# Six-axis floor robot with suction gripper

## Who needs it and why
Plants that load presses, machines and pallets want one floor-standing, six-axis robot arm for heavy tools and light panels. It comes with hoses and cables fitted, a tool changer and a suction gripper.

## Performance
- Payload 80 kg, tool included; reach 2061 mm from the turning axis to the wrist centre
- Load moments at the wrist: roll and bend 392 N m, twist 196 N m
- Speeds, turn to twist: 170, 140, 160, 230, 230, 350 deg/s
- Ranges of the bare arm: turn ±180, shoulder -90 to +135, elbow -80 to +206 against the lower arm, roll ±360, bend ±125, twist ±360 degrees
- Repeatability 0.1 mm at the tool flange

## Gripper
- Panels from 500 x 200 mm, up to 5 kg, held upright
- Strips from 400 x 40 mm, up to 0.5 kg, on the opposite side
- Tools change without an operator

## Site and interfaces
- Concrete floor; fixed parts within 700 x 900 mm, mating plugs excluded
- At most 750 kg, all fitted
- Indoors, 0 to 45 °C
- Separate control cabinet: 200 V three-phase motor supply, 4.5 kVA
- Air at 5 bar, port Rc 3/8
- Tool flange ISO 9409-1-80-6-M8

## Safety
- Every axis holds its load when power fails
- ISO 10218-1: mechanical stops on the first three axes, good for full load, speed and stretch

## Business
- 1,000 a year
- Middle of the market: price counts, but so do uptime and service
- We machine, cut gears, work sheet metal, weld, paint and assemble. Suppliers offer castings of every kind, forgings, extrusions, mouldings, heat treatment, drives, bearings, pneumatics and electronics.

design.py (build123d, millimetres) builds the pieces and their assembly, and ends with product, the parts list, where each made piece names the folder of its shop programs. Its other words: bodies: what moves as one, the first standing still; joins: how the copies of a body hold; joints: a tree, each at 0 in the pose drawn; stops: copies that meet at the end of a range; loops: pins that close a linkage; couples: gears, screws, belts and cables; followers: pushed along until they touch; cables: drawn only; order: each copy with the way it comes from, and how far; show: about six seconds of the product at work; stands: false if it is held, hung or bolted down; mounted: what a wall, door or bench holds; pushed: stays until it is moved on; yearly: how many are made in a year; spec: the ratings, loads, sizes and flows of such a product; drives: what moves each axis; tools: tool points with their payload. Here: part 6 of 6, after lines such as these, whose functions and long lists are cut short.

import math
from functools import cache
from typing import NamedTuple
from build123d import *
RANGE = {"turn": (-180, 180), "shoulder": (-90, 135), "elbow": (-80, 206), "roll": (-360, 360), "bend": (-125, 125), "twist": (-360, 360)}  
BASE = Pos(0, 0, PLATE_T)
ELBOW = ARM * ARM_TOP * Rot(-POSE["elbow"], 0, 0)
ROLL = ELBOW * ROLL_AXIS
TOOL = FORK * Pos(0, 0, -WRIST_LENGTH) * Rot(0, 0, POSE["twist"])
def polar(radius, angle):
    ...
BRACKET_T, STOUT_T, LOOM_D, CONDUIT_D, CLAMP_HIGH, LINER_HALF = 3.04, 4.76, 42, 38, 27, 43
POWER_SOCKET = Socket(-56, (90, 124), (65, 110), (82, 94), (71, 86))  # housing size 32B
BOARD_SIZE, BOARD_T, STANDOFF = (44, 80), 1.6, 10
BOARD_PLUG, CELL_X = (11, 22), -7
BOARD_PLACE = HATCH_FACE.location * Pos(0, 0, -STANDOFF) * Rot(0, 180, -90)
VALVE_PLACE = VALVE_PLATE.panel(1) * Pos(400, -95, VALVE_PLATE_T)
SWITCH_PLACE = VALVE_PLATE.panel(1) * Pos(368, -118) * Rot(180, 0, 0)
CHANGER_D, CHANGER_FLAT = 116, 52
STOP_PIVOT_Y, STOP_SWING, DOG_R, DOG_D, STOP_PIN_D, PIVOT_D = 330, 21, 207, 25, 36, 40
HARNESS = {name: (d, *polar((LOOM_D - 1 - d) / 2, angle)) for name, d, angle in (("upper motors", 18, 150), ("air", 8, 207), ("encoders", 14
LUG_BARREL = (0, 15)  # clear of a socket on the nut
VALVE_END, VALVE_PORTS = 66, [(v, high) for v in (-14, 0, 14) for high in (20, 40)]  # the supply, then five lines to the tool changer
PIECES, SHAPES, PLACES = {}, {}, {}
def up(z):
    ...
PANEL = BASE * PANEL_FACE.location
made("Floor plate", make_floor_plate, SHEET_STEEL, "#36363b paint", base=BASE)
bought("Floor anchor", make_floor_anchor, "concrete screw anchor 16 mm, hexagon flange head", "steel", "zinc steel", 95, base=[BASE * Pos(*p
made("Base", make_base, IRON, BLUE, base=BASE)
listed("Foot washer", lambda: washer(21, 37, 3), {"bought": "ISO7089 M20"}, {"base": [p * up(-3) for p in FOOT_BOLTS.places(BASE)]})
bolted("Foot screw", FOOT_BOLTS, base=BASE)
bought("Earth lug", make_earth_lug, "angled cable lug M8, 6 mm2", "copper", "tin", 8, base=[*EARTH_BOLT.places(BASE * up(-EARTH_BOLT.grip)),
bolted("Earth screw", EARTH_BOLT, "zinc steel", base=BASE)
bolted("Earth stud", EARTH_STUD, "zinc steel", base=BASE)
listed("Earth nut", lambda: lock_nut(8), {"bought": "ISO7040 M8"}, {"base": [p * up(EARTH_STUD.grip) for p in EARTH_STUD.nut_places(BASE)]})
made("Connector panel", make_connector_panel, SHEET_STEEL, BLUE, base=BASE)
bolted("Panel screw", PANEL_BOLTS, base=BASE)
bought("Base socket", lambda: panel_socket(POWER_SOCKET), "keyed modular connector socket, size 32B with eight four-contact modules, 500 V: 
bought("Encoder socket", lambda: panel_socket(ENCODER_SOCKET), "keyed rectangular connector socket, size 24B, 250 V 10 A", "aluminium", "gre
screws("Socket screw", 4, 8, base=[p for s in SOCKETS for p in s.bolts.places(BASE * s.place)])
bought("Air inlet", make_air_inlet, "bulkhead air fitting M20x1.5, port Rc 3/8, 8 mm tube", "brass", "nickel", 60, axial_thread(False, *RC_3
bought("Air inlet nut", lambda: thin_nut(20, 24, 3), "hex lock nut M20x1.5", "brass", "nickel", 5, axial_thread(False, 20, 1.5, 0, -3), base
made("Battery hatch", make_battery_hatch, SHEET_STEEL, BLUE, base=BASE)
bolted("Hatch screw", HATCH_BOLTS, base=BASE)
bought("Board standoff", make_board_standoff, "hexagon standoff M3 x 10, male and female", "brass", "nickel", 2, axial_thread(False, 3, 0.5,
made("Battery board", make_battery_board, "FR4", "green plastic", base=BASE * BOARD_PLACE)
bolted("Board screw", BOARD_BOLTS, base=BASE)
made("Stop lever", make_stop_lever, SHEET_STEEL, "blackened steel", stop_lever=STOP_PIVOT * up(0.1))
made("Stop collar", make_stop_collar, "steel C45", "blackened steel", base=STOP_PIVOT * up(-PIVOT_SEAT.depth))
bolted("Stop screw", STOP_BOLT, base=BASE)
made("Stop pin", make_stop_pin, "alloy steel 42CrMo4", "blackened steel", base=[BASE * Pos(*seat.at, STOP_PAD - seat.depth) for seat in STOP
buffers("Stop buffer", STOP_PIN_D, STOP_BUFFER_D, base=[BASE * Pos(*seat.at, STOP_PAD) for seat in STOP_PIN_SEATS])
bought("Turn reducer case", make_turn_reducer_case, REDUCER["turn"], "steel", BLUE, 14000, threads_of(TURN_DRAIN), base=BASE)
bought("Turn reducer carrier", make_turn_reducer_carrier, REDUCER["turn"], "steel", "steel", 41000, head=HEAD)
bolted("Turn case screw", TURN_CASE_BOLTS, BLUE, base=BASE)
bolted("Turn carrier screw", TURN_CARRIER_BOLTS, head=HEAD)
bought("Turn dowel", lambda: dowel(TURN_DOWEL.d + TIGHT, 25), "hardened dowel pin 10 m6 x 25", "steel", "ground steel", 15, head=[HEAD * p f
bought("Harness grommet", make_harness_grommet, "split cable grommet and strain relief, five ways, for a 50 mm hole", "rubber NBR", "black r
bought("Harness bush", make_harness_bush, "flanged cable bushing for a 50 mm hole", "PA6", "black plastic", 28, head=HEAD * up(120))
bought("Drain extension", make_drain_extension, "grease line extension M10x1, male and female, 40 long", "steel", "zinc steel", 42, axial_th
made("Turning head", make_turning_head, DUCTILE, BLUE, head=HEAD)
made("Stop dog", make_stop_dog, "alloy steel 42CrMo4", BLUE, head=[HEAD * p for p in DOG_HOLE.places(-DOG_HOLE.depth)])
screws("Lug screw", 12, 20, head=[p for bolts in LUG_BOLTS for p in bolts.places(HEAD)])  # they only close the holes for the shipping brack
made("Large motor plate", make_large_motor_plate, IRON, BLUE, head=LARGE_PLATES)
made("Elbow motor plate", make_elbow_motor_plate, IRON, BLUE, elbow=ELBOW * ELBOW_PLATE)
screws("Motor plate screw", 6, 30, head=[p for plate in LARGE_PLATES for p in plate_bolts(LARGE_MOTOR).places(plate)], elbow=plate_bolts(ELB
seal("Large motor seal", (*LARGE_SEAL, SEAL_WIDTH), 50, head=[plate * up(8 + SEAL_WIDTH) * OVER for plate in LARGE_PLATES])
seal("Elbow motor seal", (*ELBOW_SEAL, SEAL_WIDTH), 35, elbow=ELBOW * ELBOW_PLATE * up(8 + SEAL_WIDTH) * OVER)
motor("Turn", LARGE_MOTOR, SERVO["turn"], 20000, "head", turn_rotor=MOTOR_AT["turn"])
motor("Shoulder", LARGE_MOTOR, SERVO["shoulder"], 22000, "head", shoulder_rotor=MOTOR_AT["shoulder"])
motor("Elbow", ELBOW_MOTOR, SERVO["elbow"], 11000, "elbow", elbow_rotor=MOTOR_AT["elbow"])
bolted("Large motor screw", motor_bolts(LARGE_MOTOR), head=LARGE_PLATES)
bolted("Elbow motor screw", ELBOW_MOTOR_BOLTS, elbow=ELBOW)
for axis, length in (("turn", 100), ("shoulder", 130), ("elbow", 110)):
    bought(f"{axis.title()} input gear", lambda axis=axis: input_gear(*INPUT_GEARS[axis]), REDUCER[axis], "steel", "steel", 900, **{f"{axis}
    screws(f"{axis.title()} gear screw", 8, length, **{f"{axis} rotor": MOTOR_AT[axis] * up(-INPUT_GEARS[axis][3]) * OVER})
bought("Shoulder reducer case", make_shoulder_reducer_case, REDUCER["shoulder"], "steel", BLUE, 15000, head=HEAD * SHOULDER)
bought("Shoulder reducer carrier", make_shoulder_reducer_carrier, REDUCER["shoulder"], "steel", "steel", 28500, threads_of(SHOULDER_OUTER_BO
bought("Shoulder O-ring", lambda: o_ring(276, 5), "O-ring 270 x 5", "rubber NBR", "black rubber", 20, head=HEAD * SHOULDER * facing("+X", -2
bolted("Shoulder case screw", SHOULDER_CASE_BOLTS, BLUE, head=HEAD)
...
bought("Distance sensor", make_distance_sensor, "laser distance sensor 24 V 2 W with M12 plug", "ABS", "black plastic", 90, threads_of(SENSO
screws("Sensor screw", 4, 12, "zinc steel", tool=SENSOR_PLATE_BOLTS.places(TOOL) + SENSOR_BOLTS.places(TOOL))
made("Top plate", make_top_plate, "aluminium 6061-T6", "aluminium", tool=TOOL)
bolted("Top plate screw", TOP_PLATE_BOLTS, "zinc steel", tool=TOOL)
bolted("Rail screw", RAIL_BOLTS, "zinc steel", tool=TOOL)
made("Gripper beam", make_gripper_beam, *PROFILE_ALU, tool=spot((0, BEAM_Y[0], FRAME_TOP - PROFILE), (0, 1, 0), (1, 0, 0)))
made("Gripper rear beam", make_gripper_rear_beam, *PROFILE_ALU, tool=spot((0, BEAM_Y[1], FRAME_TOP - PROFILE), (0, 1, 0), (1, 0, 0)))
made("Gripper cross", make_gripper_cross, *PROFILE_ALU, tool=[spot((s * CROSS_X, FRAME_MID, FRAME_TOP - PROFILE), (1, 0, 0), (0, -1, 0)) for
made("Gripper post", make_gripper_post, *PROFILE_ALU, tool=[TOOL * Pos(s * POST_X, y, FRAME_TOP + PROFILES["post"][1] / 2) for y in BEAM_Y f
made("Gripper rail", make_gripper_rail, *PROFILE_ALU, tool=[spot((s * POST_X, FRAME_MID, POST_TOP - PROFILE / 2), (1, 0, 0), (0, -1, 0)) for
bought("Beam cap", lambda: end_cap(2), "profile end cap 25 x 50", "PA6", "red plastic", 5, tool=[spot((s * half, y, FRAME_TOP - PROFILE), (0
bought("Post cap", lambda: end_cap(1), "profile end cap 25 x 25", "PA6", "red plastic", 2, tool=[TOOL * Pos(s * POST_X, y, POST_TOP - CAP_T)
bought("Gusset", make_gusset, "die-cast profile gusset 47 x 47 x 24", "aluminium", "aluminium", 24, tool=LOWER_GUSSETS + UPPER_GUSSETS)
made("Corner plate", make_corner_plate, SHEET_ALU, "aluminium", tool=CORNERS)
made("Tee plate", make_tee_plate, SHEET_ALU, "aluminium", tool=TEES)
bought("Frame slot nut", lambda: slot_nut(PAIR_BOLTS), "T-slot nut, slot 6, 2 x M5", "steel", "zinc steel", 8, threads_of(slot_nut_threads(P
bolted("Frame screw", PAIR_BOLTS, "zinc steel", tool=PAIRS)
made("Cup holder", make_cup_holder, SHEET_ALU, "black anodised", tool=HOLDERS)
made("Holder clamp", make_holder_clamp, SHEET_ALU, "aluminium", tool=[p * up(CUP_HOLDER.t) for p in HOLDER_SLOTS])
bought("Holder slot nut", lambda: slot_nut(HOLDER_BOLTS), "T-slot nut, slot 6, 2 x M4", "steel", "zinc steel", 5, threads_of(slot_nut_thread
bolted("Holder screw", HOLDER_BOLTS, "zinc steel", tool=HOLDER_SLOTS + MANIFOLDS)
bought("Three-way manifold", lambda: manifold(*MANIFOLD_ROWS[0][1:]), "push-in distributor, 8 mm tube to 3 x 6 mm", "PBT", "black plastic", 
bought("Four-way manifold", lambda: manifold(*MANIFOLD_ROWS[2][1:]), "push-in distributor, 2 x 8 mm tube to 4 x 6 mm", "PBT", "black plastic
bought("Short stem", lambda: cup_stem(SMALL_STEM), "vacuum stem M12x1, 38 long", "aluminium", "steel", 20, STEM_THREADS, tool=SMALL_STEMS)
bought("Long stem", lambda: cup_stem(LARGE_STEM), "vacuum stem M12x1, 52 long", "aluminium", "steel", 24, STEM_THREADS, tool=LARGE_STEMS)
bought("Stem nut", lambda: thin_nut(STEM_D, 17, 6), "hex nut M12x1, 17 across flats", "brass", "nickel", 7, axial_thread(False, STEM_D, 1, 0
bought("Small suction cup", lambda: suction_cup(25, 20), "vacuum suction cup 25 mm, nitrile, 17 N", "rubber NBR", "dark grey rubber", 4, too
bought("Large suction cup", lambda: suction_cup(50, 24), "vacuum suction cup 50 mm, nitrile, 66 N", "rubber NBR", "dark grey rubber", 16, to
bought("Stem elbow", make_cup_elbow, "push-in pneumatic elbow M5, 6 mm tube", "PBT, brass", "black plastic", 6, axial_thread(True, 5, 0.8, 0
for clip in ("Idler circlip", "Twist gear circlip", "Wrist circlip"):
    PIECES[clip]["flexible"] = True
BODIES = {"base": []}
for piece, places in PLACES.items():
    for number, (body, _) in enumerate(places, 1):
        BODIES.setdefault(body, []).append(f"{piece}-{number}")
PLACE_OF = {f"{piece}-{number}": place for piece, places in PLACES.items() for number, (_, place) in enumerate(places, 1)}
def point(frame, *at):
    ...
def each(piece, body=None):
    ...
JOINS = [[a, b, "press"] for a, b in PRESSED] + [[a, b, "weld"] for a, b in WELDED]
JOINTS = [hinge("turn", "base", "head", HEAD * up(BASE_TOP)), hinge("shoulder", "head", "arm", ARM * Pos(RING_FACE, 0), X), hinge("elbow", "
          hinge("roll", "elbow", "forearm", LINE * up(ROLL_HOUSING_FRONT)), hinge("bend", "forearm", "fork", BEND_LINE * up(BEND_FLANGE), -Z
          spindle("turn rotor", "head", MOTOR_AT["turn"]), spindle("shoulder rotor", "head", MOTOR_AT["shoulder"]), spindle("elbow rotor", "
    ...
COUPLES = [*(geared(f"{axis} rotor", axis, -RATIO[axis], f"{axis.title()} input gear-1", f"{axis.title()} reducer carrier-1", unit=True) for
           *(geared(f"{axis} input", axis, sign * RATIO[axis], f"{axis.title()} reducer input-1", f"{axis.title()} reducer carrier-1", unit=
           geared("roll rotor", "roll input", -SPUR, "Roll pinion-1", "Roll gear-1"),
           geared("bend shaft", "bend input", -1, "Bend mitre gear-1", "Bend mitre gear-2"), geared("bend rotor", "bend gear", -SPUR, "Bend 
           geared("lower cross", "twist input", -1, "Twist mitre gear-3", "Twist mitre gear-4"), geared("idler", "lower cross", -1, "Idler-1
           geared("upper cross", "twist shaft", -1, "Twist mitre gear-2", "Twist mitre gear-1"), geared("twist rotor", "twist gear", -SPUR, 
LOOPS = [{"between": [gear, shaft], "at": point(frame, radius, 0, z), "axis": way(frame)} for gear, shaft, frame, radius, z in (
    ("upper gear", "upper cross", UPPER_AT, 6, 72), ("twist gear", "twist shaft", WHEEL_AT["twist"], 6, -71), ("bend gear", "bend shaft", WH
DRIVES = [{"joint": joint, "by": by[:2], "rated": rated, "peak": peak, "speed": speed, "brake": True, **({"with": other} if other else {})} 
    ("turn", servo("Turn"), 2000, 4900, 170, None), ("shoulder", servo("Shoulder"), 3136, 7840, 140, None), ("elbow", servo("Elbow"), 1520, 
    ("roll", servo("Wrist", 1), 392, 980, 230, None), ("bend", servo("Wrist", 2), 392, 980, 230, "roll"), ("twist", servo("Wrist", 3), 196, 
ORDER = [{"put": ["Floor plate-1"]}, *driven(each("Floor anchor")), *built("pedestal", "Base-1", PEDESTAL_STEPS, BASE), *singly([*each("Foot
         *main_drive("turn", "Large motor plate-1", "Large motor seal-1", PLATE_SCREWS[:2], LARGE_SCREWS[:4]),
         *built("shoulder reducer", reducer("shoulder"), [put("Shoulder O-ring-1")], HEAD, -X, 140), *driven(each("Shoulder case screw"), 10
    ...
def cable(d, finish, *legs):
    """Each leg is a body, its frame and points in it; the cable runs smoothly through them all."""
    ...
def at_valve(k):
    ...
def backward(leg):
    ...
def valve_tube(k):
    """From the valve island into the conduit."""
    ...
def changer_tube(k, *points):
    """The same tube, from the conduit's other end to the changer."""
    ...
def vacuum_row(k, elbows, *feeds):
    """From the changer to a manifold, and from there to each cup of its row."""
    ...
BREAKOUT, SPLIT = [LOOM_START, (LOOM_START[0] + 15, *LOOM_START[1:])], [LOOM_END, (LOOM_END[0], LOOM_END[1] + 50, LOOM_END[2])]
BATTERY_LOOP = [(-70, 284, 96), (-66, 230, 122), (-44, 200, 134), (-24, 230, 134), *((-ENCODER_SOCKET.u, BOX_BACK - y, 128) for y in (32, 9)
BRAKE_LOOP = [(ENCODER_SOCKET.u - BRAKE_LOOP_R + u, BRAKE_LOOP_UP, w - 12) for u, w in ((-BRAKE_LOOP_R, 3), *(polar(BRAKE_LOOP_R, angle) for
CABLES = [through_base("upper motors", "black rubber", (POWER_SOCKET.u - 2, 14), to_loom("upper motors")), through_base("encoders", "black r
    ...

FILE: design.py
          cable(CONDUIT_D, "black plastic", ("elbow", CONDUIT_AT, (0, 0, -24), (0, 0, 264), (0, 0, 280)), ("elbow", ROLL, (200, -527, 198), (170, -713, 190)), ("forearm", ROLL, (130, -929, 183), (100, -1080, 177), (84, -1175, 160), (72, -1245, 108), (64, -1257, 40)), ("tool", CONE, (0, 0, 182), (0, 0, 0))),
          cable(5, "yellow plastic", ("elbow", ROLL, *SPLIT, (0, 70, 170), (180, 60, 170), (284, -30, 178)), ("elbow", CONDUIT_AT, (0, 0, -44), (0, 0, -24))),
          cable(8, "blue plastic", ("elbow", ROLL, *SPLIT, (0, 50, 152), (90, 20, 152), (165, -2, 152), (190, 40, 110)), ("elbow", ELBOW, (165, -20, 230), (148, -110, 139), (137, -140, 50), (180, -160, -35), (236, -140, -20)), backward(at_valve(0))),
          cable(10, "grey rubber", ("elbow", ROLL, *SPLIT, (0, 60, 160), (170, 50, 160), (228, 40, 110)),
                ("elbow", ELBOW, (232, 40, 180), (236, 30, 20), (236, -10, -58), (226, -80, -72), (216, -160, -15), (224, -178, 80), (216, -178, 166), (232, -146, 222), (244, -110, 196), (244, -110, 175))),
          cable(4, "white plastic", ("elbow", ROLL, *SPLIT, (0, 40, 160), (120, 22, 156), (180, 6, 120)), ("elbow", ELBOW * SWITCH_PLACE, (-50, 0, 17), (-15, 0, 17))),
          cable(6, "white plastic", ("elbow", ROLL, *SPLIT, (0, 44, 154), (110, 16, 152), (176, -10, 110)), ("elbow", ELBOW, (172, -100, 220), (180, -150, 140), (205, -158, 70), (269, -165, 33), (322, -150, 80), (326, -125, 125), (318, -125, 150), (311, -125, 160))),
          *(valve_tube(k) for k in range(1, len(VALVE_PORTS))),
          cable(4, "blue plastic", ("elbow", ELBOW * VALVE_PLACE, (0, -42, 14), (0, -50, 14), (4, -72, -2), (10, -52, -20)), ("elbow", ELBOW * SWITCH_PLACE, (24, 0, 17), (15, 0, 17))),
          *(cable(1.6, f"{colour} plastic", ("base", BASE * BOARD_PLACE * Pos(*BOARD_PLUG), (pin, 0, BOARD_T), (pin, 0, 24)), ("base", BASE * up(-pin), *BATTERY_LOOP)) for colour, pin in (("red", 0), ("black", 2.5))),

          cable(4, "yellow plastic", ("base", PLACE_OF["Earth lug-1"], (*LUG_BARREL, 18), (*LUG_BARREL, 110)), ("base", BASE, (-160, 260, 170), (-146, 370, 130), (-119, 424, 84)), ("base", PLACE_OF["Earth lug-3"], (*LUG_BARREL, 26), (*LUG_BARREL, 18))),  # earth, from the foot to the stud
          cable(5, "yellow plastic", ("base", PLACE_OF["Earth lug-2"], (*LUG_BARREL, 18), (*LUG_BARREL, 26)), ("base", PANEL, (36, -36, -56), (-24, -38, -54), (POWER_SOCKET.u, -34, -18), (POWER_SOCKET.u, -34, -9))),  # and on to the power socket's earth pole
          cable(8, "black rubber", ("base", PANEL, *BRAKE_LOOP)),  # the six brake pairs leave the motor leads behind the power socket, and end in the encoder socket
          cable(5, "yellow plastic", ("tool", CONE, (0, -9, 10), (0, -9, -6)), ("tool", TOOL, (116, -40, -50), (76, -62, -44), (28, -66, -38), (-34, -64, -54), (-96, -60, -62), (-142, -60, -43), (-152, -56, 0), (-164, -48, 52), (-180, -42, 32), (-180, -42, 20))),
          changer_tube(0, (84, -62, -60), (116, -26, -60)), changer_tube(1, (92, 40, -56), (116, 24, -60)), changer_tube(2, (80, 72, -56), (122, 40, -62)),
          changer_tube(3, (60, 94, -56), (128, 50, -68)), changer_tube(4, (30, 110, -56), (100, 96, -64), (138, 34, -76)),
          *vacuum_row(0, ELBOWS[7:], [(82, -62, -108), (96, -20, -145), (36, 8, -170), (10, 70, -215), (-20, 104, -254)]),
          *vacuum_row(1, ELBOWS[4:7], [(108, -14, -96), (130, 16, -130), (120, 50, -176), (84, 84, -214), (75, 116, -256)]),
          *vacuum_row(2, ELBOWS[:4], [(128, 24, -94), (164, 44, -130), (178, 66, -190), (162, 86, -226), (146, 116, -260)], [(124, 42, -90), (165, 52, -127), (182, 73, -188), (171, 92, -224), (160, 118, -260)])]
LOOM, TWIN_TUBES, TIE_ANGLES = CABLES[len(HARNESS)]["through"], CABLES[-6:-4], (0, 5, *range(45, 360, 45), 355, 359)
CABLES += [cable(4, "white plastic", (body, Plane(at, z_dir=along).location, *(polar(LOOM_D / 2 + 2, angle) for angle in TIE_ANGLES))) for body, at, along in (LOOM[-8], LOOM[-4])]  # ties on guard and bracket
CABLES += [cable(2.5, "black plastic", ("tool", TOOL * Pos(x, -CHANGER_FLAT), (0, 2, -16), (0, -6, -16), (0, -15, -44), (0, -14, -60), (0, -5, -71), (0, 3, -70), (0, 2, -58), (0, 2, -17))) for x in (-132, -42)]  # ties round the sensor's lead
CABLES += [cable(2.5, "black plastic", ("tool", Plane((Vector(a) + Vector(b)) / 2, z_dir=along).location, *(polar(10, angle) for angle in TIE_ANGLES)))
           for (_, a, along), (_, b, _) in zip(*(tube["through"][3:5] for tube in TWIN_TUBES))]  # and round the twin tubes

product = {
    "name": "Six-axis industrial robot arm, 80 kg payload, with dress pack, tool changer and suction gripper",
    "yearly": 1000,
    "pieces": PIECES,
    "bodies": BODIES,
    "joins": JOINS,
    "joints": JOINTS,
    "loops": LOOPS,
    "couples": COUPLES,
    # Past the controller's ranges, the dog meets the stop lever, the arm the noses on the head, and the elbow's buffer the lugs on the arm.
    "stops": [{"joint": "stop lever", "at": side * STOP_SWING, "between": ["Stop lever-1", buffer]} for side, buffer in zip(SIDES, each("Stop buffer"))],
    "followers": [{"joint": "stop lever", "between": ["Stop lever-1", "Stop dog-1"], "pushed": True}],
    "drives": DRIVES,
    "tools": [{"on": "Tool flange-1", "at": point(TOOL), "payload_kg": 80}],  # the flange's rating, which includes the 12 kg of changer and gripper; the cups are for a few kg
    # Supply: the controller stands in its own cabinet, and its cables end at the two base sockets.
    #   200 V three-phase from six servo amplifiers, power socket: turn 31 A (76 A peak), shoulder 39 A (96 A peak), elbow 21 A (53 A peak), each wrist motor 9.5 A (24 A peak)
    #     each phase of the shoulder has three 40 A contacts, of turn and elbow two; leads 4 x 6 mm2 for turn and shoulder, 4 x 2.5 for the elbow, 4 x 1 for the wrist, each with its brake pair
    #   protective earth, power socket: 6 mm2 to the stud on the panel and on to the foot, and the fourth core of each motor's lead
    #   24 V, 5 A from the brake unit, encoder socket: one spring brake in each motor, on two 10 A contacts and a pair in the motor's lead; the stop button on the cabinet cuts amplifiers and brakes
    #   5 V, 2 A from the axis board, encoder socket: six absolute encoders, each on a serial pair; the battery board keeps their counts on 3.6 V while the cabinet is off
    #   24 V, 1 A from the user outputs, encoder socket: valve island, pressure switch and distance sensor
    #   air, 5 bar, from the bulkhead fitting through the loom to the valve island, and through the conduit to changer and cups
    "cables": CABLES,
    "order": ORDER,
    "show": [{"move": dict(zip(RANGE, angles)), "seconds": seconds} for angles, seconds in (((-35, 38, -10, 0, 48, 72), 1.5), ((-35, 5, 15, 0, -10, 72), 1), ((70, 20, 30, 90, 130, -20), 2), ((0,) * 6, 1.5))],
    "spec": {"grams": 657000,  # robot 555 kg, floor plate 82 kg, dress pack and gripper 20 kg
             "volts": 200, "watts": 4500, "mates": [["Tool flange-1", "PCD 80"]],  # the watts are the cabinet's 4.5 kVA
             "flows": [{"of": "air", "bar": 0.6, "in": point(PLACE_OF["Small suction cup-1"], 0, 0, 10), "out": point(ELBOWS[0], 0, 16, 11), "bore": 2.5}]},
    "stands": False,
    "mounted": ["Floor plate-1", *each("Floor anchor")],
}
